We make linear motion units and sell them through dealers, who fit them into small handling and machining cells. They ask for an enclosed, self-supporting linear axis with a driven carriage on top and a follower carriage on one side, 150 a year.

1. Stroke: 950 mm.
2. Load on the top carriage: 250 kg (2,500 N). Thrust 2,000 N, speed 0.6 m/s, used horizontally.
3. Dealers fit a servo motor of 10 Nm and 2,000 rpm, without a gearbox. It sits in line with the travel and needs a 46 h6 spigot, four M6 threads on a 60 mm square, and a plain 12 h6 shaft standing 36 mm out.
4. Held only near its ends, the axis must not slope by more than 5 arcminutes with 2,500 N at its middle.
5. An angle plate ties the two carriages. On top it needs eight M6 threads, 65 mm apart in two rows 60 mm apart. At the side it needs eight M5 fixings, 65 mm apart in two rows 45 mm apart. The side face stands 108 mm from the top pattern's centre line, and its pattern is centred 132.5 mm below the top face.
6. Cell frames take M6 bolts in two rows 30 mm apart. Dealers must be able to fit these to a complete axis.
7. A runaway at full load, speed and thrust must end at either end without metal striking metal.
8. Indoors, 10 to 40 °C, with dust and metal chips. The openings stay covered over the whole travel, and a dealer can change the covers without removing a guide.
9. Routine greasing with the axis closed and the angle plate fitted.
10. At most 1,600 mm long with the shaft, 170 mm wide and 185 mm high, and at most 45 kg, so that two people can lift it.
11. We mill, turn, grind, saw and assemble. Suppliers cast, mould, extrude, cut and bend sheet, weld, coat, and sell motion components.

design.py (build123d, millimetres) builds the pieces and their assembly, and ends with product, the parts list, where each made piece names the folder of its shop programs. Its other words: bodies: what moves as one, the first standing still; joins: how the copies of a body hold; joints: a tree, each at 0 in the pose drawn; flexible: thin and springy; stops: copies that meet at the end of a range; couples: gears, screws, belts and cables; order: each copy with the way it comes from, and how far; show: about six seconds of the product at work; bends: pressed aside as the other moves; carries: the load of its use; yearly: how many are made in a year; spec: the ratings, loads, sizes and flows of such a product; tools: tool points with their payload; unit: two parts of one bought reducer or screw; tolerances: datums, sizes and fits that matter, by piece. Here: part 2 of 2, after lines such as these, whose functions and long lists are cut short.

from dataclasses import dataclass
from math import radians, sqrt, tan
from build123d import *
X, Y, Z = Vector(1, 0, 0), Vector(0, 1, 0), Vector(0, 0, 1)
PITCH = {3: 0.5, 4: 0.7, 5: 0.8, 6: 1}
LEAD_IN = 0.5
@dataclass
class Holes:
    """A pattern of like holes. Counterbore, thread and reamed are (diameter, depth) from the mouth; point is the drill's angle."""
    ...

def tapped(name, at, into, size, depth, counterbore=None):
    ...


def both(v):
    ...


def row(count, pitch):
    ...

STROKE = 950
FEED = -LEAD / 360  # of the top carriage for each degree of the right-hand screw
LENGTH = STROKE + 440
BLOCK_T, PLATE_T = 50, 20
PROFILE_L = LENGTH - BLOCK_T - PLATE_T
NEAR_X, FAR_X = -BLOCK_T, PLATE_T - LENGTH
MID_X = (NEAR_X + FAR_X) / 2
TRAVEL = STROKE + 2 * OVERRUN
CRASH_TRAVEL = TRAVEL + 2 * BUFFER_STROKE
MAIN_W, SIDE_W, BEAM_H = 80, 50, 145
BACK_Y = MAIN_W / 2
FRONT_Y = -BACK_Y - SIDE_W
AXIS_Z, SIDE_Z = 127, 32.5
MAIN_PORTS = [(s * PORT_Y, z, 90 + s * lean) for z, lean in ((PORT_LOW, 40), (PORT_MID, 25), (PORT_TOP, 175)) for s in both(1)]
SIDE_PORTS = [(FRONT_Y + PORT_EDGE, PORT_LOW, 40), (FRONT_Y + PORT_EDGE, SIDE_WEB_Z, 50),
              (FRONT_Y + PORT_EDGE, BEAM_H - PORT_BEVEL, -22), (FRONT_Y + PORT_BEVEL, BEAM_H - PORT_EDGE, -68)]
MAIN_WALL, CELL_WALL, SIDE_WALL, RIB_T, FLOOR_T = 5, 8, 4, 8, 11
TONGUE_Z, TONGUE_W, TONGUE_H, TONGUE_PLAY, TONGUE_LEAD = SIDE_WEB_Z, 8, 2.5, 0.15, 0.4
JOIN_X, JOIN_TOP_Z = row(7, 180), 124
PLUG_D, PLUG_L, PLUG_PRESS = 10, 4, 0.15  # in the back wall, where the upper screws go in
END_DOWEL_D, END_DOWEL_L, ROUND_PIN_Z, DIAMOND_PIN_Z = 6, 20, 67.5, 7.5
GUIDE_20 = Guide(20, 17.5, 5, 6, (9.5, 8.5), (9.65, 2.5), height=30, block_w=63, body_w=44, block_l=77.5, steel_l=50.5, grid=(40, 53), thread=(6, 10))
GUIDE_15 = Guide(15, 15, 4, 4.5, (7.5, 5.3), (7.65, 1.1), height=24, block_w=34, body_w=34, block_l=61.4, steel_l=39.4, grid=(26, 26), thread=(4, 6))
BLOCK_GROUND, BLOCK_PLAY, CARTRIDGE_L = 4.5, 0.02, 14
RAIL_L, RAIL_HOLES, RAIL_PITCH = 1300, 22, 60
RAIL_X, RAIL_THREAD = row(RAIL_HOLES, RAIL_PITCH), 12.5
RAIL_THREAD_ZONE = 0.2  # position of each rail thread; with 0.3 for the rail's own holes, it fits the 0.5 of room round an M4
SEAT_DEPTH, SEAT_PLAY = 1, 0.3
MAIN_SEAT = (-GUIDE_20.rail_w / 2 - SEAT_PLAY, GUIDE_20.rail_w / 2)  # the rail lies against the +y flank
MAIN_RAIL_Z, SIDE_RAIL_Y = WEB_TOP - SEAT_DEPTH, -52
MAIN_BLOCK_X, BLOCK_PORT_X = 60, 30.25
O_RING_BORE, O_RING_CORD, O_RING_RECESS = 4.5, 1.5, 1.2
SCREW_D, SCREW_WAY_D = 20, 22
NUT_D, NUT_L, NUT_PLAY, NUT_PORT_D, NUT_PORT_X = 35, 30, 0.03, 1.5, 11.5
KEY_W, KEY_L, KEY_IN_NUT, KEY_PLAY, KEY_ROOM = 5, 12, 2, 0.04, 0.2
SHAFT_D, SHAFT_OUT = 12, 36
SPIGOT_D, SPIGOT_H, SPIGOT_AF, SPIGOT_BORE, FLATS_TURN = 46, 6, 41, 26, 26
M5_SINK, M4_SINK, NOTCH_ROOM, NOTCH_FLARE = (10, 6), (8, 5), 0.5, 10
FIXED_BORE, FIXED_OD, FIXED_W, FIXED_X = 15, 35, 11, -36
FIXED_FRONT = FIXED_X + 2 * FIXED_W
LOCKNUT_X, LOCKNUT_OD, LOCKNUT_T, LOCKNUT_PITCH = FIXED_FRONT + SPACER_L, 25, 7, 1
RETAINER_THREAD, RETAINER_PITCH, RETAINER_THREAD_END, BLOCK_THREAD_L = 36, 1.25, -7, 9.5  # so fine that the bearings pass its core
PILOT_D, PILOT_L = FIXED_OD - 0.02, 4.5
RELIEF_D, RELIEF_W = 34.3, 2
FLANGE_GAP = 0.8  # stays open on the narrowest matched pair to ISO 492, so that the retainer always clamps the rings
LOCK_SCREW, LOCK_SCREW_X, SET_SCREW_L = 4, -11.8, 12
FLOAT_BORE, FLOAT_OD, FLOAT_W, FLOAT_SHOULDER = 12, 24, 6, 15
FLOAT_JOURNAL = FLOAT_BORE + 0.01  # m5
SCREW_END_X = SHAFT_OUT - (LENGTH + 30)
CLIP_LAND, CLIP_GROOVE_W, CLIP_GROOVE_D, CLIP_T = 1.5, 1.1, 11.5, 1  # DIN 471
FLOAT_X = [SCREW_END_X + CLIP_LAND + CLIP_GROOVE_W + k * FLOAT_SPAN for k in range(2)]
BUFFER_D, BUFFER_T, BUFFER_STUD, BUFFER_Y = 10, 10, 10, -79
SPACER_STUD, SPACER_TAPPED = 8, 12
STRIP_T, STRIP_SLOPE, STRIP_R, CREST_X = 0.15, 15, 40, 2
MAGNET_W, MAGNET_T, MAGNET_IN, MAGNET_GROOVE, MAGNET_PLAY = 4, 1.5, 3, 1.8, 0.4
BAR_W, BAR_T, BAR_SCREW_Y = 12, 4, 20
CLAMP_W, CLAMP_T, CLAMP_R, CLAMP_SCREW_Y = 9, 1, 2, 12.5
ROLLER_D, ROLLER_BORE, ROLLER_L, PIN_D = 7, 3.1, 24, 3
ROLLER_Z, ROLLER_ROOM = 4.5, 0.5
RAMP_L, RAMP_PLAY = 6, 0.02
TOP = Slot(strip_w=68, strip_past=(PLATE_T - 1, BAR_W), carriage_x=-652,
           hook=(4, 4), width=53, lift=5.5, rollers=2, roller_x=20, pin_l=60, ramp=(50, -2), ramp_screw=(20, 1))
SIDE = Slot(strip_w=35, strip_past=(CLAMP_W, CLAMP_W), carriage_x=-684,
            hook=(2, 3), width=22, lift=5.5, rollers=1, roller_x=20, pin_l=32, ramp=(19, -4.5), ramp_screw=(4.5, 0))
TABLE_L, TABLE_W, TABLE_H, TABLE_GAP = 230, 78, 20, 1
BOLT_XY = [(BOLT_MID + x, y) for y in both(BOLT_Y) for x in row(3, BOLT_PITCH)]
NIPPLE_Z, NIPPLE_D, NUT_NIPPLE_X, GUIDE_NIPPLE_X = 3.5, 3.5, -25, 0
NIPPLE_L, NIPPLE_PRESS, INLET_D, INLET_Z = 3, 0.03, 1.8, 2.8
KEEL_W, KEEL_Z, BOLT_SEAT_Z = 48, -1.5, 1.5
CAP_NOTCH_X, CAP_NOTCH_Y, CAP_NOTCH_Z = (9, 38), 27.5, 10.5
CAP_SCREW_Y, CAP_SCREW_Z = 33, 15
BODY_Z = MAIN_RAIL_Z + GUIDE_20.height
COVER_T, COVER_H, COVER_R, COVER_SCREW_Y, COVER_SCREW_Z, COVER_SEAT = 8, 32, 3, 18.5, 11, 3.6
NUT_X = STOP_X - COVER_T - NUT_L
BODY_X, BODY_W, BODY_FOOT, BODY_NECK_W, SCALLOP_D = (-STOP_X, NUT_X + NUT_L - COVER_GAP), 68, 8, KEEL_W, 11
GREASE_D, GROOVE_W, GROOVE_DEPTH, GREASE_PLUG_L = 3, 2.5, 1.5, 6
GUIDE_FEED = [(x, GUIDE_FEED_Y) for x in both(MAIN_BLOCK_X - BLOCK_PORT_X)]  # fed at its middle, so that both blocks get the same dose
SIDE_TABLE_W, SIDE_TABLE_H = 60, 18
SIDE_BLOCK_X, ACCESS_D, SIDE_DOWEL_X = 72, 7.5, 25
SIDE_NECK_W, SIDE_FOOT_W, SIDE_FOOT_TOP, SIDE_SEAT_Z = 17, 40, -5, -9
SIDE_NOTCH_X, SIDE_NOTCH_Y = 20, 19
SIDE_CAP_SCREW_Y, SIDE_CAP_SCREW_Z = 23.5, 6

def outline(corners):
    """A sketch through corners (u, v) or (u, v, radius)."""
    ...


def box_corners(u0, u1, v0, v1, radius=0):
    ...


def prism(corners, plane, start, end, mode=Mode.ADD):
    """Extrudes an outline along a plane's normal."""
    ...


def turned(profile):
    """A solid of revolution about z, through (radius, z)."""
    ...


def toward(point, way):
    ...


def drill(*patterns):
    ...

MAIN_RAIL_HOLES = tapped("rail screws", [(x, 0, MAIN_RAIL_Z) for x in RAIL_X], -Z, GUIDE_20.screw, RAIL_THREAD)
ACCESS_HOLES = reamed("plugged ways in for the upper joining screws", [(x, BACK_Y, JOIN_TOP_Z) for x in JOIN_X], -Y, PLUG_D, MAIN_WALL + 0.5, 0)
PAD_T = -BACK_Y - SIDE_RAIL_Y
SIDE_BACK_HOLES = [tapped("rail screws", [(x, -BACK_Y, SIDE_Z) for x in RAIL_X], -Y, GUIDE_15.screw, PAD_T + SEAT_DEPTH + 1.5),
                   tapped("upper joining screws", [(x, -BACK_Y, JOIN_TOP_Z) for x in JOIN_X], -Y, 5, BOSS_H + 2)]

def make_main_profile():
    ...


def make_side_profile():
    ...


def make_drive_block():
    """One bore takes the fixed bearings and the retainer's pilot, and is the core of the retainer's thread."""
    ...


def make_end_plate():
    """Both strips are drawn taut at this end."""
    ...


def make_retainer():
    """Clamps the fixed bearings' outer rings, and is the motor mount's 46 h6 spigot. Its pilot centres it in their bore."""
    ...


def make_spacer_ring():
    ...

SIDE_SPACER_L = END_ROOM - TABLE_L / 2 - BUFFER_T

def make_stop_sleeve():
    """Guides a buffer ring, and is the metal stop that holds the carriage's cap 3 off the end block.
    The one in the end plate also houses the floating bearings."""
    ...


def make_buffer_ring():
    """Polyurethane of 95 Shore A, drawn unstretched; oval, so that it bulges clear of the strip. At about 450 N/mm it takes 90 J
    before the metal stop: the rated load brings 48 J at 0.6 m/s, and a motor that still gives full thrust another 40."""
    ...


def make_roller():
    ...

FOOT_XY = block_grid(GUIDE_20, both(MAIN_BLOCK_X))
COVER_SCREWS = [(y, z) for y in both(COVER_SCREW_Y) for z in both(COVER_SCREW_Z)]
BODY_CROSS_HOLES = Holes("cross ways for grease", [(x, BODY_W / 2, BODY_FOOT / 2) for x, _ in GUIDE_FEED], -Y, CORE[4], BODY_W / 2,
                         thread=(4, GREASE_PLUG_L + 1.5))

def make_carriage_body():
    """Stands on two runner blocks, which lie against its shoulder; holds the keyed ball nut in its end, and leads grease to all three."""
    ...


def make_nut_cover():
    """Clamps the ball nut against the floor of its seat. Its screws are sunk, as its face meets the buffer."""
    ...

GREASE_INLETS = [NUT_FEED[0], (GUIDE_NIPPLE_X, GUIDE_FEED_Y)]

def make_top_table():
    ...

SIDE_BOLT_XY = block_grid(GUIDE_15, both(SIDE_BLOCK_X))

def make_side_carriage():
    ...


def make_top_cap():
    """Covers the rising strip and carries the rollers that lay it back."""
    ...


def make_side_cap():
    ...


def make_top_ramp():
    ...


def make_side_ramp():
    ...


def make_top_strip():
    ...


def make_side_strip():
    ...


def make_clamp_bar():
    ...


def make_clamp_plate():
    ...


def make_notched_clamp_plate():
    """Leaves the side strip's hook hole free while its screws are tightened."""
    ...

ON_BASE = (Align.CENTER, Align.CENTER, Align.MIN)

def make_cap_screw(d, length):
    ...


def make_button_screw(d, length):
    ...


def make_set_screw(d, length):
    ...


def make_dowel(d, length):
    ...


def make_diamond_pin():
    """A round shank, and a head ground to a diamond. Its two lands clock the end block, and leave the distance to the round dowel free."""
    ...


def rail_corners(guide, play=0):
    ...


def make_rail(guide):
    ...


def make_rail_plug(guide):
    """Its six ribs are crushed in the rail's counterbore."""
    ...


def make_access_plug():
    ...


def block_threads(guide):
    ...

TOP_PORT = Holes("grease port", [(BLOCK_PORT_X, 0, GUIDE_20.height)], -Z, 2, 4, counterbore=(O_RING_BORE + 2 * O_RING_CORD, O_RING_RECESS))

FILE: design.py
def make_runner_block(guide, *ports, cartridge=0):
    """Steel body, return caps, and wipers with an oil cartridge behind one; z = 0 under its rail."""
    with BuildPart() as part:
        for length, more, inset in ((guide.steel_l, 0, 0), (guide.block_l - 5, 0, 0.5), (guide.block_l, cartridge, 1.5)):
            section = box_corners(*both(guide.body_w / 2 - inset), BLOCK_GROUND, guide.height - max(inset - 0.5, 0))
            prism(section, Plane.YZ, -length / 2, length / 2 + more)
        prism(box_corners(*both(guide.block_w / 2), guide.height - guide.thread[1], guide.height), Plane.YZ, *both(guide.steel_l / 2))
        prism(rail_corners(guide, BLOCK_PLAY), Plane.YZ, *both(guide.block_l), Mode.SUBTRACT)
        drill(block_threads(guide), *ports)
    return part.part


def make_o_ring():
    with BuildPart() as part:
        Torus((O_RING_BORE + O_RING_CORD) / 2, O_RING_CORD / 2)
    return part.part


def make_ball_screw():
    """Bought with its ends machined, as it is longer than the lathe; z is the product's x."""
    far, near = [[(FLOAT_BORE, x - CLIP_GROOVE_W), (CLIP_GROOVE_D, x), (FLOAT_JOURNAL, x + FLOAT_W)] for x in FLOAT_X]
    steps = [*far, (CLIP_GROOVE_D, FLOAT_X[0] + FLOAT_W + CLIP_GROOVE_W), *near, (FLOAT_SHOULDER, FLOAT_X[1] + FLOAT_W + 4), (SCREW_D, FIXED_X),
             (FIXED_BORE, SPIGOT_H), (SHAFT_D, SHAFT_OUT)]
    profile, z = [(0, SCREW_END_X)], SCREW_END_X
    for d, end in steps:
        profile, z = profile + [(d / 2, z), (d / 2, end)], end
    with BuildPart() as part:
        revolve(Plane.XZ * outline(profile + [(1.7, z), (0.8, z - 1.5), (0.8, z - 3), (0, z - 3.5)]), Axis.Z)  # DIN 332 A 1.6 centre
        ends = [(FLOAT_BORE, SCREW_END_X), *steps[-2:]]
        chamfer([e for e in part.edges().filter_by(GeomType.CIRCLE) if (round(2 * e.radius), round(e.arc_center.Z, 1)) in ends], LEAD_IN)
    return part.part


def make_key():
    with BuildPart() as part:
        with BuildSketch():
            SlotOverall(KEY_L, KEY_W)
        extrude(amount=KEY_W)
    return part.part


KEY_ON_NUT = Plane((0, KEY_IN_NUT - NUT_D / 2, NUT_L / 2), x_dir=Z, z_dir=-Y).location


def make_ball_nut():
    """With its ball returns and wipers inside."""
    key = make_key()
    with BuildPart() as part:
        revolve(Plane.XZ * outline(box_corners((SCREW_D + 0.1) / 2, (NUT_D - NUT_PLAY) / 2, 0, NUT_L)), Axis.Z)
        chamfer(part.edges().filter_by(GeomType.CIRCLE).group_by(SortBy.RADIUS)[-1], LEAD_IN)
        add(KEY_ON_NUT * key, mode=Mode.SUBTRACT)
        drill(Holes("grease port", [(-NUT_D / 2, 0, NUT_PORT_X)], X, NUT_PORT_D, (NUT_D - SCREW_D) / 2 + 1))
    return part.part


def make_bearing(bore, outside, width):
    """Inner ring, and outer ring with the seals."""
    ring, middle = 0.16 * (outside - bore), width / 2
    land, seal, rim = bore / 2 + ring, bore / 2 + ring + 0.03, outside / 2 - 0.8 * ring
    track = lambda r: [(r, middle - width / 4), (r - ring / 2, middle, width / 4), (r, middle + width / 4)]
    return (turned([(bore / 2, 0, 0.3), (land, 0), *track(land), (land, width), (bore / 2, width, 0.3)]),
            turned([(outside / 2, 0, 0.3), (rim, 0), (rim, 0.5), (seal, 0.5), *track(seal), (seal, width - 0.5), (rim, width - 0.5), (rim, width),
                    (outside / 2, width, 0.3)]))


def make_locknut():
    with BuildPart() as part:
        revolve(Plane.XZ * outline([(FIXED_BORE / 2, 0), (LOCKNUT_OD / 2 - 2, 0), (LOCKNUT_OD / 2, 1.2), (LOCKNUT_OD / 2, LOCKNUT_T), (FIXED_BORE / 2, LOCKNUT_T)]), Axis.Z)
        with PolarLocations(LOCKNUT_OD / 2, 4):
            Box(4, 4, LOCKNUT_T, align=ON_BASE, mode=Mode.SUBTRACT)
    return part.part


def make_circlip():
    with BuildPart() as part:
        with BuildSketch():
            Circle(CLIP_GROOVE_D / 2 + 1.7)
            with Locations(*[(7.3, y) for y in both(2.2)]):
                Circle(1.6)
                Circle(0.85, mode=Mode.SUBTRACT)
            Circle(CLIP_GROOVE_D / 2, mode=Mode.SUBTRACT)
            Rectangle(FLOAT_OD, 1.4, align=(Align.MIN, Align.CENTER), mode=Mode.SUBTRACT)
        extrude(amount=CLIP_T)
    return part.part


def make_side_buffer():
    return turned([(0, -BUFFER_STUD), (2, -BUFFER_STUD), (2, 0), (BUFFER_D / 2, 0), (BUFFER_D / 2, BUFFER_T, 1), (0, BUFFER_T)])


def make_hex_spacer():
    with BuildPart() as part:
        with BuildSketch():
            RegularPolygon(3.5, 6, major_radius=False)
        extrude(amount=SIDE_SPACER_L)
        Cylinder(2, 2 * SPACER_STUD)
        drill(tapped("buffer", [(0, 0, SIDE_SPACER_L)], -Z, 4, SPACER_TAPPED))
    return part.part


def make_grease_nipple():
    r = (NIPPLE_D + NIPPLE_PRESS) / 2
    return turned([(0.5, -NIPPLE_L), (r, -NIPPLE_L, 0.3), (r, 0), (r - 0.4, 0), (0.5, -1)])


# ---------------------------------------------------------------- places

def along(x, y=0, z=AXIS_Z, way=1):
    """A place whose z runs along the beam."""
    return Plane((x, y, z), x_dir=Y * way, z_dir=X * way).location


def on_top(x):
    return Pos(x, 0, BEAM_H)


def on_side(x, y=FRONT_Y):
    return Pos(x, y, SIDE_Z) * Rot(90, 0, 0)


def carriage_ends(carriage):
    return [carriage * Rot(0, 0, turn) * Pos(TABLE_L / 2, 0, 0) for turn in (0, 180)]


def across(slot, y, length):
    """A roller or pin of that length, centred on y."""
    return Pos(slot.roller_x, y + length / 2, ROLLER_Z) * Rot(90, 0, 0)


def rail_places(rail, z):
    return [rail * Pos(x, 0, z) for x in RAIL_X]


AT_TABLE, AT_SIDE, AT_BODY = on_top(TOP.carriage_x), on_side(SIDE.carriage_x), Pos(TOP.carriage_x, 0, BODY_Z)
AT_MAIN_RAIL, AT_SIDE_RAIL = Pos(MID_X, 0, MAIN_RAIL_Z), on_side(MID_X, SIDE_RAIL_Y)
AT_MAIN_BLOCKS = [Pos(TOP.carriage_x, 0, MAIN_RAIL_Z) * Rot(0, 0, turn) * Pos(-MAIN_BLOCK_X, 0, 0) for turn in (0, 180)]
AT_SIDE_BLOCKS = [on_side(SIDE.carriage_x, SIDE_RAIL_Y) * Rot(0, 0, turn) * Pos(-SIDE_BLOCK_X, 0, 0) for turn in (0, 180)]
TOP_ENDS, SIDE_ENDS = carriage_ends(AT_TABLE), carriage_ends(AT_SIDE)
ROLLERS = [(carriage, end * across(slot, y, ROLLER_L)) for carriage, slot, ends in (("top carriage", TOP, TOP_ENDS), ("side carriage", SIDE, SIDE_ENDS))
           for end in ends for y in row(slot.rollers, ROLLER_L + 0.3)]
AT_NUT = along(TOP.carriage_x + NUT_X)
BEAM_ENDS = [(NEAR_X, 1), (FAR_X, -1)]

if __name__ == "__main__":
    screw = {size: make_cap_screw(*size) for size in [(4, 10), (4, 12), (4, 20), (4, 30), (4, 60), (5, 16), (5, 20), (5, 30), (5, 60), (6, 16)]}
    button = {size: make_button_screw(*size) for size in [(3, 8), (3, 12), (3, 25), (4, 16), (5, 10)]}
    set_screw, grease_plug, end_dowel = make_set_screw(5, SET_SCREW_L), make_set_screw(4, GREASE_PLUG_L), make_dowel(END_DOWEL_D, END_DOWEL_L)
    diamond_pin = make_diamond_pin()
    plug_20, plug_15, access_plug = make_rail_plug(GUIDE_20), make_rail_plug(GUIDE_15), make_access_plug()
    block_20, block_15 = make_runner_block(GUIDE_20, TOP_PORT), make_runner_block(GUIDE_15, cartridge=CARTRIDGE_L)
    top_pin, side_pin, roller = make_dowel(PIN_D, TOP.pin_l), make_dowel(PIN_D, SIDE.pin_l), make_roller()
    top_cap, side_cap, top_ramp, side_ramp = make_top_cap(), make_side_cap(), make_top_ramp(), make_side_ramp()
    float_inner, float_outer = make_bearing(FLOAT_BORE, FLOAT_OD, FLOAT_W)
    fixed_inner, fixed_outer = make_bearing(FIXED_BORE, FIXED_OD, FIXED_W)
    stop_sleeve, buffer_ring, side_buffer, hex_spacer = make_stop_sleeve(), make_buffer_ring(), make_side_buffer(), make_hex_spacer()
    clamp_bar, nipple, o_ring, circlip = make_clamp_bar(), make_grease_nipple(), make_o_ring(), make_circlip()
    magnet = Box(PROFILE_L - 2, MAGNET_W, MAGNET_T)

    assembly = Compound(children=[
        Pos(MID_X, 0, 0) * make_main_profile(),  # Main profile-1
        Pos(MID_X, 0, 0) * make_side_profile(),  # Side profile-1
        *[on_side(MID_X + x, SIDE_RAIL_Y + M5_SINK[1]) * screw[5, 16] for x in JOIN_X],  # Joining screw
        *[toward((MID_X + x, MAIN_WALL - BACK_Y, JOIN_TOP_Z), Y) * screw[5, 16] for x in JOIN_X],  # Upper joining screw
        *[Pos(MID_X, 0, 0) * toward(point, Y) * access_plug for point in ACCESS_HOLES.at],  # Access plug
        AT_MAIN_RAIL * make_rail(GUIDE_20),  # Main rail-1
        *[place * screw[5, 20] for place in rail_places(AT_MAIN_RAIL, GUIDE_20.rail_h - GUIDE_20.counterbore[1])],  # Main rail screw
        *[place * plug_20 for place in rail_places(AT_MAIN_RAIL, GUIDE_20.rail_h)],  # Main rail plug
        AT_SIDE_RAIL * make_rail(GUIDE_15),  # Side rail-1
        *[place * screw[4, 20] for place in rail_places(AT_SIDE_RAIL, GUIDE_15.rail_h - GUIDE_15.counterbore[1])],  # Side rail screw
        *[place * plug_15 for place in rail_places(AT_SIDE_RAIL, GUIDE_15.rail_h)],  # Side rail plug
        *[wall * Pos(0, y, MAGNET_T / 2 - MAGNET_GROOVE) * magnet for wall, slot in ((on_top(MID_X), TOP), (on_side(MID_X), SIDE))
          for y in both(slot.strip_w / 2 - MAGNET_IN)],  # Magnetic strip

        Pos(NEAR_X, 0, 0) * make_drive_block(),  # Drive block-1
        Pos(FAR_X, 0, 0) * make_end_plate(),  # End plate-1
        *[along(x - END_DOWEL_L / 2, 0, ROUND_PIN_Z) * end_dowel for x, _ in BEAM_ENDS],  # End dowel
        *[along(x + way * END_DOWEL_L / 2, 0, DIAMOND_PIN_Z, -way) * diamond_pin for x, way in BEAM_ENDS],  # Diamond pin
        *[along(-M5_SINK[1], y, z) * screw[5, 60] for y, z, _ in MAIN_PORTS],  # Block screw M5
        *[along(-M4_SINK[1], y, z) * screw[4, 60] for y, z, _ in SIDE_PORTS],  # Block screw M4
        *[along(M5_SINK[1] - LENGTH, y, z, -1) * screw[5, 30] for y, z, _ in MAIN_PORTS],  # Plate screw M5
        *[along(M4_SINK[1] - LENGTH, y, z, -1) * screw[4, 30] for y, z, _ in SIDE_PORTS],  # Plate screw M4
        *[along(x, way=-way) * stop_sleeve for x, way in BEAM_ENDS],  # Stop sleeve
        *[along(x, way=-way) * buffer_ring for x, way in BEAM_ENDS],  # Buffer ring
        *[along(x, BUFFER_Y, SIDE_Z, -way) * hex_spacer for x, way in BEAM_ENDS],  # Buffer spacer
        *[along(x - way * SIDE_SPACER_L, BUFFER_Y, SIDE_Z, -way) * side_buffer for x, way in BEAM_ENDS],  # Side buffer

        along(0) * make_ball_screw(),  # Ball screw-1
        along(FIXED_FRONT) * make_spacer_ring(),  # Spacer ring-1
        *[along(FIXED_X + k * FIXED_W) * fixed_inner for k in range(2)],  # Fixed bearing inner
        *[along(FIXED_X + k * FIXED_W) * fixed_outer for k in range(2)],  # Fixed bearing outer
        along(LOCKNUT_X) * make_locknut(),  # Locknut-1
        along(0) * Rot(0, 0, FLATS_TURN) * make_retainer(),  # Retainer-1
        toward((LOCK_SCREW_X, PILOT_D / 2 + SET_SCREW_L, AXIS_Z), Y) * make_set_screw(LOCK_SCREW, SET_SCREW_L),  # Retainer set screw-1
        *[along(x) * float_inner for x in FLOAT_X],  # Floating bearing inner
        *[along(x) * float_outer for x in FLOAT_X],  # Floating bearing outer
        *[along(x) * circlip for x in (FLOAT_X[0] - CLIP_T, FLOAT_X[0] + FLOAT_W, FLOAT_X[1] - CLIP_T)],  # Circlip

        AT_BODY * make_carriage_body(),  # Carriage body-1
        *[AT_BODY * toward(point, Y) * grease_plug for point in BODY_CROSS_HOLES.at],  # Grease plug
        *[place * block_20 for place in AT_MAIN_BLOCKS],  # Main runner block
        *[AT_BODY * Pos(x, 0, -O_RING_RECESS / 2) * o_ring for x, _ in GUIDE_FEED],  # O-ring
        *[AT_BODY * Pos(x, y, BODY_FOOT) * screw[6, 16] for x, y in FOOT_XY],  # Main runner screw
        AT_NUT * make_ball_nut(),  # Ball nut-1
        AT_NUT * KEY_ON_NUT * make_key(),  # Nut key-1
        AT_NUT * Pos(0, 0, NUT_L) * make_nut_cover(),  # Nut cover-1
        *[AT_NUT * Pos(x, y, NUT_L + COVER_SEAT) * screw[4, 12] for x, y in COVER_SCREWS],  # Nut cover screw
        AT_TABLE * make_top_table(),  # Top table-1
        *[AT_TABLE * Pos(x, y, BOLT_SEAT_Z) * button[5, 10] for x, y in BOLT_XY],  # Table screw
        *[AT_TABLE * toward((x, TABLE_W / 2, NIPPLE_Z), Y) * nipple for x, _ in GREASE_INLETS],  # Grease nipple

        AT_SIDE * make_side_carriage(),  # Side carriage-1
        *[place * block_15 for place in AT_SIDE_BLOCKS],  # Side runner block
        *[AT_SIDE * Pos(x, y, SIDE_SEAT_Z) * screw[4, 10] for x, y in SIDE_BOLT_XY],  # Side runner screw

        *[end * top_ramp for end in TOP_ENDS],  # Top ramp
        *[end * along(RAMP_L, y, TOP.ramp_screw[1]) * button[3, 12] for end in TOP_ENDS for y in both(TOP.ramp_screw[0])],  # Top ramp screw
        *[end * top_cap for end in TOP_ENDS],  # Top cap
        *[end * along(CAP_NOTCH_X[0], y, CAP_SCREW_Z) * button[4, 16] for end in TOP_ENDS for y in both(CAP_SCREW_Y)],  # Top cap screw
        *[end * across(TOP, 0, TOP.pin_l) * top_pin for end in TOP_ENDS],  # Top roller pin
        *[end * side_ramp for end in SIDE_ENDS],  # Side ramp
        *[end * along(RAMP_L, y, SIDE.ramp_screw[1]) * button[3, 12] for end in SIDE_ENDS for y in both(SIDE.ramp_screw[0])],  # Side ramp screw
        *[end * side_cap for end in SIDE_ENDS],  # Side cap
        *[end * along(SIDE_NOTCH_X, y, SIDE_CAP_SCREW_Z) * button[3, 25] for end in SIDE_ENDS for y in both(SIDE_CAP_SCREW_Y)],  # Side cap screw
        *[end * across(SIDE, 0, SIDE.pin_l) * side_pin for end in SIDE_ENDS],  # Side roller pin
        *[place * roller for _, place in ROLLERS],  # Roller

        AT_TABLE * make_top_strip(),  # Top strip-1
        *[on_top(x + way * BAR_W / 2) * Pos(0, 0, STRIP_T + BAR_T / 2) * clamp_bar for x, way in BEAM_ENDS],  # Clamp bar
        *[on_top(x + way * BAR_W / 2) * Pos(0, y, STRIP_T + BAR_T + SET_SCREW_L) * set_screw for x, way in BEAM_ENDS for y in both(BAR_SCREW_Y)],  # Clamp set screw
        AT_SIDE * make_side_strip(),  # Side strip-1
        on_side(NEAR_X + CLAMP_W / 2) * Pos(0, 0, STRIP_T) * make_clamp_plate(),  # Clamp plate-1
        on_side(FAR_X - CLAMP_W / 2) * Pos(0, 0, STRIP_T) * make_notched_clamp_plate(),  # Notched clamp plate-1
        *[on_side(x + way * CLAMP_W / 2) * Pos(0, y, STRIP_T + CLAMP_T) * button[3, 8] for x, way in BEAM_ENDS for y in both(CLAMP_SCREW_Y)],  # Clamp plate screw
    ])


# ---------------------------------------------------------------- product

def copies(name, count, first=1):
    return [f"{name}-{k}" for k in range(first, first + count)]


def made(name, material, finish, **more):
    return {name: {"folder": name.lower().replace(" ", "_"), "material": material, "finish": finish, **more}}


def thread(d, start, end, male=False, pitch=None):
    return {"male": male, "d": d, "pitch": pitch or PITCH[d], "from": [0, 0, start], "to": [0, 0, end]}


def threads_of(*patterns):
    return [{**thread(h.thread[0], 0, 0), "from": list(p), "to": list(Vector(p) + h.into * h.thread[1])} for h in patterns for p in h.at]


def rail_thread_tolerances(holes, *datums):
    size, depth = holes.thread
    return {"general": "ISO 2768-mK", "datums": list(datums),
            "features": [{"at": list(Vector(point) + holes.into * depth / 2), "d": size, "position": RAIL_THREAD_ZONE} for point in holes.at]}


def put(what, way=None, travel=40, **more):
    return {"put": [what] if isinstance(what, str) else what, **({"from": list(way), "travel": travel} if way else {}), **more}


def ramp_steps(name):
    return [step for k, way in ((1, X), (2, -X)) for step in (put(f"{name} ramp-{k}", way), put(copies(f"{name} ramp screw", 2, 2 * k - 1), way))]


def cap_steps(name, k, rollers, out, sideways, screw_l):
    """Rollers on their pin, the pin into its cap, the cap onto the carriage."""
    end, axle, cap = X if k == 1 else -X, f"{name} axle {k}".lower(), f"{name} deflector {k}".lower()
    return [{"group": axle, "steps": [put(f"{name} roller pin-{k}"), *[put(r, sideways, 70) for r in rollers]]},
            {"group": cap, "steps": [put(f"{name} cap-{k}"), put("@" + axle, -out, 15)]},
            put("@" + cap, out), put(copies(f"{name} cap screw", 2, 2 * k - 1), path=[list(end * (screw_l + 1)), list(out * 30)])]


def travel_range(slot):
    """Up to the buffers. The side carriage meets its own only when the top one is at its metal stop."""
    return [MID_X + x - slot.carriage_x for x in both((TRAVEL if slot is TOP else CRASH_TRAVEL) / 2)]


def both_to(x, seconds):
    return {"move": {"shaft": round((x - TOP.carriage_x) / FEED), "side x": x - SIDE.carriage_x}, "seconds": seconds}


EXTRUSION, PLATE, ACETAL, STRIP = "aluminium 6063-T6", "aluminium 6061-T6", "acetal (POM)", "stainless spring steel 301"
SILVER, BLACK = "anodised aluminium", "black anodised"
BALL_SCREW = "rolled ball screw 20 x 20, class 7, with cylindrical nut 35 x 30 and machined ends"
FIXED_BEARING = "ball screw support bearing 7602015-2RS, 60 degree angular contact, 15 x 35 x 11, matched for preload"
TABLE_FACE = [TOP.carriage_x, 0, BEAM_H + TABLE_H]

product = {
    "name": "Bridge module with ball screw and side guide",
    "yearly": 150,
    "pieces": {
        **made("Main profile", EXTRUSION, SILVER),
        **made("Side profile", EXTRUSION, SILVER),
        **made("Drive block", PLATE, BLACK, threads=[{**thread(RETAINER_THREAD, 0, 0, pitch=RETAINER_PITCH),
                                                      "from": [BLOCK_T, 0, AXIS_Z], "to": [BLOCK_T - BLOCK_THREAD_L, 0, AXIS_Z]}]),
        **made("End plate", PLATE, BLACK),
        **made("Retainer", "stainless steel 303", "stainless steel",
               threads=[thread(RETAINER_THREAD, RETAINER_THREAD_END, FLANGE_GAP - RELIEF_W, True, RETAINER_PITCH)]),
        **made("Spacer ring", "stainless steel 303", "stainless steel"),
        **made("Stop sleeve", PLATE, "aluminium"),
        **made("Buffer ring", "TPU", "#8a3324 plastic"),
        **made("Carriage body", PLATE, "aluminium"),
        **made("Nut cover", PLATE, "aluminium"),
        **made("Top table", EXTRUSION, SILVER),
        **made("Side carriage", EXTRUSION, SILVER),
        **made("Top cap", ACETAL, "black plastic"),
        **made("Side cap", ACETAL, "black plastic"),
        **made("Top ramp", ACETAL, "white plastic"),
        **made("Side ramp", ACETAL, "white plastic"),
        **made("Roller", ACETAL, "white plastic"),
        **made("Top strip", STRIP, "stainless steel", flexible=True),
        **made("Side strip", STRIP, "stainless steel", flexible=True),
        **made("Clamp bar", "stainless steel 304", "stainless steel"),
        **made("Clamp plate", "stainless steel 304", "stainless steel"),
        **made("Notched clamp plate", "stainless steel 304", "stainless steel"),
        "Ball screw": {"bought": BALL_SCREW, "material": "hardened steel", "finish": "steel", "grams": 3100,
                       "threads": [thread(FIXED_BORE, SPIGOT_H, LOCKNUT_X - 3, True, LOCKNUT_PITCH)]},
        "Ball nut": {"bought": BALL_SCREW, "material": "hardened steel", "finish": "steel", "grams": 140},
        "Nut key": {"bought": f"parallel key DIN 6885 A {KEY_W} x {KEY_W} x {KEY_L}", "material": "steel", "finish": "steel", "grams": 2},
        "O-ring": {"bought": f"ORING {O_RING_BORE}x{O_RING_CORD}", "material": "rubber NBR"},
        "Main rail": {"bought": f"linear guide rail size 20, {RAIL_L} long", "material": "hardened steel", "finish": "steel", "grams": 2870},
        "Side rail": {"bought": f"linear guide rail size 15, {RAIL_L} long", "material": "hardened steel", "finish": "steel", "grams": 1880},
        "Main runner block": {"bought": "linear guide ball runner block size 20, flanged, preloaded", "material": "hardened steel", "finish": "steel",
                              "grams": 400, "threads": threads_of(block_threads(GUIDE_20))},
        "Side runner block": {"bought": "linear guide ball runner block size 15, narrow, preloaded, with long-life oil cartridge",
                              "material": "hardened steel", "finish": "steel", "grams": 160, "threads": threads_of(block_threads(GUIDE_15))},
        "Diamond pin": {"bought": f"diamond locating pin {END_DOWEL_D} x {END_DOWEL_L}, shank p6, head g6", "material": "hardened steel", "finish": "steel",
                        "grams": 3.5},
        "Access plug": {"bought": f"flush push-in plug for a {PLUG_D} mm hole", "material": "acetal", "finish": "grey plastic", "grams": 0.4},
        "Main rail plug": {"bought": "ribbed rail hole cap C5", "material": "acetal", "finish": "green plastic", "grams": 0.1},
        "Side rail plug": {"bought": "ribbed rail hole cap C4", "material": "acetal", "finish": "green plastic", "grams": 0.1},
        "Fixed bearing inner": {"bought": FIXED_BEARING, "material": "hardened steel", "finish": "steel", "grams": 15},
        "Fixed bearing outer": {"bought": FIXED_BEARING, "material": "hardened steel", "finish": "steel", "grams": 30},
        "Floating bearing inner": {"bought": "BEARING 6901"},
        "Floating bearing outer": {"bought": "BEARING 6901"},
        "Locknut": {"bought": "self-locking slotted bearing nut M15 x 1, 25 x 7", "material": "steel", "finish": "blackened steel", "grams": 14,
                    "threads": [thread(FIXED_BORE, 0, LOCKNUT_T, pitch=LOCKNUT_PITCH)]},
        "Circlip": {"bought": "circlip DIN 471 12 x 1", "material": "spring steel", "finish": "blackened steel", "grams": 0.5, "flexible": True},
        "Magnetic strip": {"bought": f"self-adhesive magnetic strip {MAGNET_W} x {MAGNET_T}", "material": "bonded ferrite", "finish": "dark grey plastic", "grams": 29},
        "Side buffer": {"bought": "polyurethane buffer 10 x 10 with M4 stud", "material": "TPU", "finish": "#8a3324 plastic", "grams": 2,
                        "threads": [thread(4, 0, -BUFFER_STUD, True)]},
        "Buffer spacer": {"bought": f"hexagon spacer M4 x {SIDE_SPACER_L:g}, male and female", "material": "steel", "finish": "zinc steel", "grams": 11,
                          "threads": [thread(4, 0, -SPACER_STUD, True), thread(4, SIDE_SPACER_L, SIDE_SPACER_L - SPACER_TAPPED)]},
        "Grease nipple": {"bought": f"drive-in funnel grease nipple {NIPPLE_D} x {NIPPLE_L}", "material": "steel", "finish": "zinc steel", "grams": 0.2},
        "Retainer set screw": {"bought": f"socket set screw M{LOCK_SCREW} x {SET_SCREW_L} with brass tip", "material": "steel", "finish": "zinc steel", "grams": 0.9,
                               "threads": [thread(LOCK_SCREW, 0, -SET_SCREW_L, True)]},
        **{name: {"bought": size, "finish": "steel" if "ISO2338" in size else "zinc steel"} for name, size in {
            "Joining screw": "ISO4762 M5x16", "Upper joining screw": "ISO4762 M5x16", "Main rail screw": "ISO4762 M5x20", "Side rail screw": "ISO4762 M4x20",
            "Block screw M5": "ISO4762 M5x60", "Block screw M4": "ISO4762 M4x60", "Plate screw M5": "ISO4762 M5x30", "Plate screw M4": "ISO4762 M4x30",
            "Main runner screw": "ISO4762 M6x16", "Side runner screw": "ISO4762 M4x10", "Nut cover screw": "ISO4762 M4x12", "Table screw": "ISO7380 M5x10",
            "Top ramp screw": "ISO7380 M3x12", "Side ramp screw": "ISO7380 M3x12", "Top cap screw": "ISO7380 M4x16", "Side cap screw": "ISO7380 M3x25",
            "Clamp plate screw": "ISO7380 M3x8", "Clamp set screw": "ISO4026 M5x12", "Grease plug": "ISO4026 M4x6",
            "Top roller pin": f"ISO2338 3x{TOP.pin_l}", "Side roller pin": f"ISO2338 3x{SIDE.pin_l}", "End dowel": f"ISO2338 {END_DOWEL_D}x{END_DOWEL_L}"}.items()},
    },
    "bodies": {
        "frame": ["Main profile-1"],
        "screw": ["Ball screw-1", "Spacer ring-1", *copies("Fixed bearing inner", 2), "Locknut-1", *copies("Floating bearing inner", 2), *copies("Circlip", 3)],
        "top carriage": ["Carriage body-1", "Top table-1", "Ball nut-1", *copies("Main runner block", 2), *copies("Main runner screw", 8),
                         "Nut key-1", "Nut cover-1", *copies("Nut cover screw", 4), *copies("Table screw", 6),
                         *copies("Grease nipple", 2), *copies("Grease plug", 2), *copies("O-ring", 2),
                         *copies("Top ramp", 2), *copies("Top ramp screw", 4), *copies("Top cap", 2), *copies("Top cap screw", 4),
                         *copies("Top roller pin", 2)],
        "side carriage": ["Side carriage-1", *copies("Side runner block", 2), *copies("Side runner screw", 8),
                          *copies("Side ramp", 2), *copies("Side ramp screw", 4), *copies("Side cap", 2), *copies("Side cap screw", 4),
                          *copies("Side roller pin", 2)],
        **{f"roller {k}": [f"Roller-{k}"] for k, _ in enumerate(ROLLERS, 1)},
    },
    "joins": [
        *[[plug, f"{name} rail-1", "press"] for name in ("Main", "Side") for plug in copies(f"{name} rail plug", RAIL_HOLES)],
        *[[plug, "Main profile-1", "press"] for plug in copies("Access plug", len(JOIN_X))],
        *[[f"{pin}-{k}", block, "press"] for k, block in enumerate(("Drive block-1", "End plate-1"), 1) for pin in ("End dowel", "Diamond pin")],  # m6 and p6 in H7
        *[[magnet, "Main profile-1", "glue"] for magnet in copies("Magnetic strip", 2)],
        *[[magnet, "Side profile-1", "glue"] for magnet in copies("Magnetic strip", 2, 3)],
        *[[nipple, "Top table-1", "press"] for nipple in copies("Grease nipple", 2)],
        *[[plug, "Carriage body-1", "glue"] for plug in copies("Grease plug", 2)],  # thread sealant
        *[[ring, "Ball screw-1", "press"] for ring in copies("Floating bearing inner", 2)],
        ["Stop sleeve-1", "Drive block-1", "glue"], ["Stop sleeve-2", "End plate-1", "glue"],  # retaining compound; their collars take the blows
        ["Buffer ring-1", "Stop sleeve-1", "press"], ["Buffer ring-2", "Stop sleeve-2", "press"],  # stretched over the sleeves
    ],
    "joints": [
        {"name": "x", "type": "slide", "on": "frame", "moves": "top carriage", "at": TABLE_FACE, "axis": [1, 0, 0], "range": travel_range(TOP)},
        {"name": "side x", "type": "slide", "on": "frame", "moves": "side carriage", "at": [SIDE.carriage_x, FRONT_Y - SIDE_TABLE_H, SIDE_Z],
         "axis": [1, 0, 0], "range": travel_range(SIDE)},
        {"name": "shaft", "type": "hinge", "on": "frame", "moves": "screw", "at": [0, 0, AXIS_Z], "axis": [1, 0, 0],
         "range": sorted(round(x / FEED) for x in travel_range(TOP))},
        *[{"name": f"strip idler {k}", "type": "hinge", "on": carriage, "moves": f"roller {k}",
           "at": list((place * Pos(0, 0, ROLLER_L / 2)).position), "axis": [round(v) for v in place.z_axis.direction]}
          for k, (carriage, place) in enumerate(ROLLERS, 1)],
    ],
    "couples": [{"follows": "x", "drive": "shaft", "ratio": FEED, "between": ["Ball nut-1", "Ball screw-1"], "unit": True}],
    "stops": [
        {"joint": "x", "at": travel_range(TOP)[0], "between": ["Carriage body-1", "Buffer ring-2"]},
        {"joint": "x", "at": travel_range(TOP)[1], "between": ["Nut cover-1", "Buffer ring-1"]},
        {"joint": "side x", "at": travel_range(SIDE)[0], "between": ["Side carriage-1", "Side buffer-2"]},
        {"joint": "side x", "at": travel_range(SIDE)[1], "between": ["Side carriage-1", "Side buffer-1"]},
    ],
    "bends": [[f"{name} strip-1", piece]
              for name, carriage, rollers in (("Top", "Top table-1", copies("Roller", 4)), ("Side", "Side carriage-1", copies("Roller", 2, 5)))
              for piece in [carriage, *copies(f"{name} cap", 2), *copies(f"{name} ramp", 2), *copies(f"{name} ramp screw", 4),
                            *rollers, *copies(f"{name} roller pin", 2)]],
    # The axis is sold bare: motor, brake, encoder, switches and their cables are the customer's, so it has no drives and no supply.
    "tools": [{"on": "Top table-1", "at": TABLE_FACE, "payload_kg": 250}],
    "carries": [{"on": ["Top table-1"], "newtons": 2500}],
    # Every screw and stud goes in with medium threadlocker.
    "order": [
        # The profiles stand on a flat table as they are screwed together, which sets their bases flush within the tongue's play.
        put("Main profile-1"),

        put("Side profile-1", -Y), put(copies("Joining screw", len(JOIN_X)), -Y, 70),
        put(copies("Upper joining screw", len(JOIN_X)), Y, 100), put(copies("Access plug", len(JOIN_X)), Y),
        # The main rail is pressed against the flank of its seat as it is tightened.
        put("Main rail-1", Z, 80), put(copies("Main rail screw", RAIL_HOLES), Z, 100), put(copies("Main rail plug", RAIL_HOLES), Z, 70),
        # The side rail is set parallel to it within 0.03, screw by screw, with a dial gauge on a runner block of the main rail.
        put("Side rail-1", -Y, 50), put(copies("Side rail screw", RAIL_HOLES), -Y, 70), put(copies("Side rail plug", RAIL_HOLES), -Y),
        put(copies("Magnetic strip", 2), Z), put(copies("Magnetic strip", 2, 3), -Y),
        # Each pair of runner blocks stands on a setting rail, and is pressed against its carriage's shoulder as it is tightened.
        # The setting rail is then butted to the beam's rail, and the slide is run across.
        {"group": "driven slide", "steps": [
            put(["Ball screw-1", "Ball nut-1"]), put("Nut key-1", -Z), put("Carriage body-1", -X, STROKE),
            put("Nut cover-1", X, STROKE), put(copies("Nut cover screw", 4), X), put(copies("Grease plug", 2), Y),
            put(copies("O-ring", 2), -Z), put(copies("Main runner block", 2), -Z), put(copies("Main runner screw", 8), Z, 60),
            put(["Floating bearing inner-2", "Floating bearing outer-2"], -X, 90), put("Circlip-3", -X, 90), put("Circlip-2", -X),
            put(["Floating bearing inner-1", "Floating bearing outer-1"], -X), put("Circlip-1", -X)]},
        put("@driven slide", X, LENGTH),
        {"group": "side slide", "steps": [
            put("Side carriage-1"), put(copies("Side runner block", 2), Y), put(copies("Side runner screw", 8), -Y, 50), *ramp_steps("Side")]},
        put("@side slide", X, STROKE),
        # Dowel and diamond pin put each end block's bearing bore in line with the ball nut. The pin goes in with its lands to the beam's sides.
        {"group": "far end", "steps": [put("End plate-1"), put(["End dowel-2", "Diamond pin-2"], X), put("Stop sleeve-2", X), put("Buffer ring-2", X, 60),
                                       put("Buffer spacer-2", X, 80), put("Side buffer-2", X)]},
        put("@far end", -X, 100), put(copies("Plate screw M5", 6) + copies("Plate screw M4", 4), -X, 50),
        {"group": "drive end", "steps": [put("Drive block-1"), put(["End dowel-1", "Diamond pin-1"], -X), put("Stop sleeve-1", -X), put("Buffer ring-1", -X, 60),
                                         put("Buffer spacer-1", -X, 80), put("Side buffer-1", -X)]},
        put("@drive end", X, 170), put(copies("Block screw M5", 6) + copies("Block screw M4", 4), X, 110),
        # The locknut draws the two inner rings together, which preloads the pair.
        *[put([f"Fixed bearing inner-{k}", f"Fixed bearing outer-{k}"], X, 80) for k in (1, 2)], put("Spacer ring-1", X, 70), put("Locknut-1", X, 50),
        put("Retainer-1", X, 70), put("Retainer set screw-1", Y),
        {"group": "table", "steps": [put("Top table-1"), put(copies("Grease nipple", 2), Y), *ramp_steps("Top")]},
        put("@table", Z), put(copies("Table screw", 6), Z),
        put("Top strip-1", in_place="threaded"), put("Side strip-1", in_place="threaded"),
        *cap_steps("Top", 1, copies("Roller", 2), Z, Y, 16), *cap_steps("Top", 2, copies("Roller", 2, 3), Z, -Y, 16),
        *cap_steps("Side", 1, ["Roller-5"], -Y, Z, 25), *cap_steps("Side", 2, ["Roller-6"], -Y, Z, 25),
        # Each strip is clamped at the drive block, drawn taut with about 40 N by a hook in the hole at its far end, and clamped there.
        put("Clamp bar-1", path=[[-20, 0, 0], [0, 0, 30]]), put("Clamp bar-2", path=[[20, 0, 0], [0, 0, 30]]), put(copies("Clamp set screw", 4), Z),
        put(["Clamp plate-1", "Notched clamp plate-1"], -Y), put(copies("Clamp plate screw", 4), -Y),
    ],
    "show": [both_to(MID_X + STROKE / 2, 1.5), both_to(MID_X - STROKE / 2, 3), {"move": {"shaft": 0, "side x": 0}, "seconds": 1.5}],
    # Each row of rail threads is drilled and tapped in one set-up with its first two datums; the third is the drive end.
    "tolerances": {
        "Main profile": rail_thread_tolerances(MAIN_RAIL_HOLES, [0, 0, MAIN_RAIL_Z], [0, MAIN_SEAT[1], MAIN_RAIL_Z + SEAT_DEPTH / 2],
                                               [PROFILE_L / 2, 0, SIDE_Z]),
        "Side profile": rail_thread_tolerances(SIDE_BACK_HOLES[0], [0, -BACK_Y, BEAM_H / 2],
                                               [0, TONGUE_H / 2 - BACK_Y, TONGUE_Z - (TONGUE_W - TONGUE_PLAY) / 2], [PROFILE_L / 2, -BACK_Y - PAD_T / 2, SIDE_Z]),
    },
    "spec": {
        "size": [LENGTH + SHAFT_OUT, MAIN_W + SIDE_W + SIDE_TABLE_H, BEAM_H + TABLE_H],
        "grams": 19040 + 21.3 * STROKE,
        "mates": [["Drive block-1", "holes 60"], ["Drive block-1", "M6"], ["Top table-1", "M6"]],
        "work": [{"drive": "shaft", "by": "motor", "out": "x", "travel": TRAVEL, "newtons": 2000, "rated": 8000}],
        "loads": [{"on": "Top table-1", "newtons": 2000, "way": [1, 0, 0], "at": TABLE_FACE}, {"joint": "shaft", "newton_metres": 8}],
    },
}
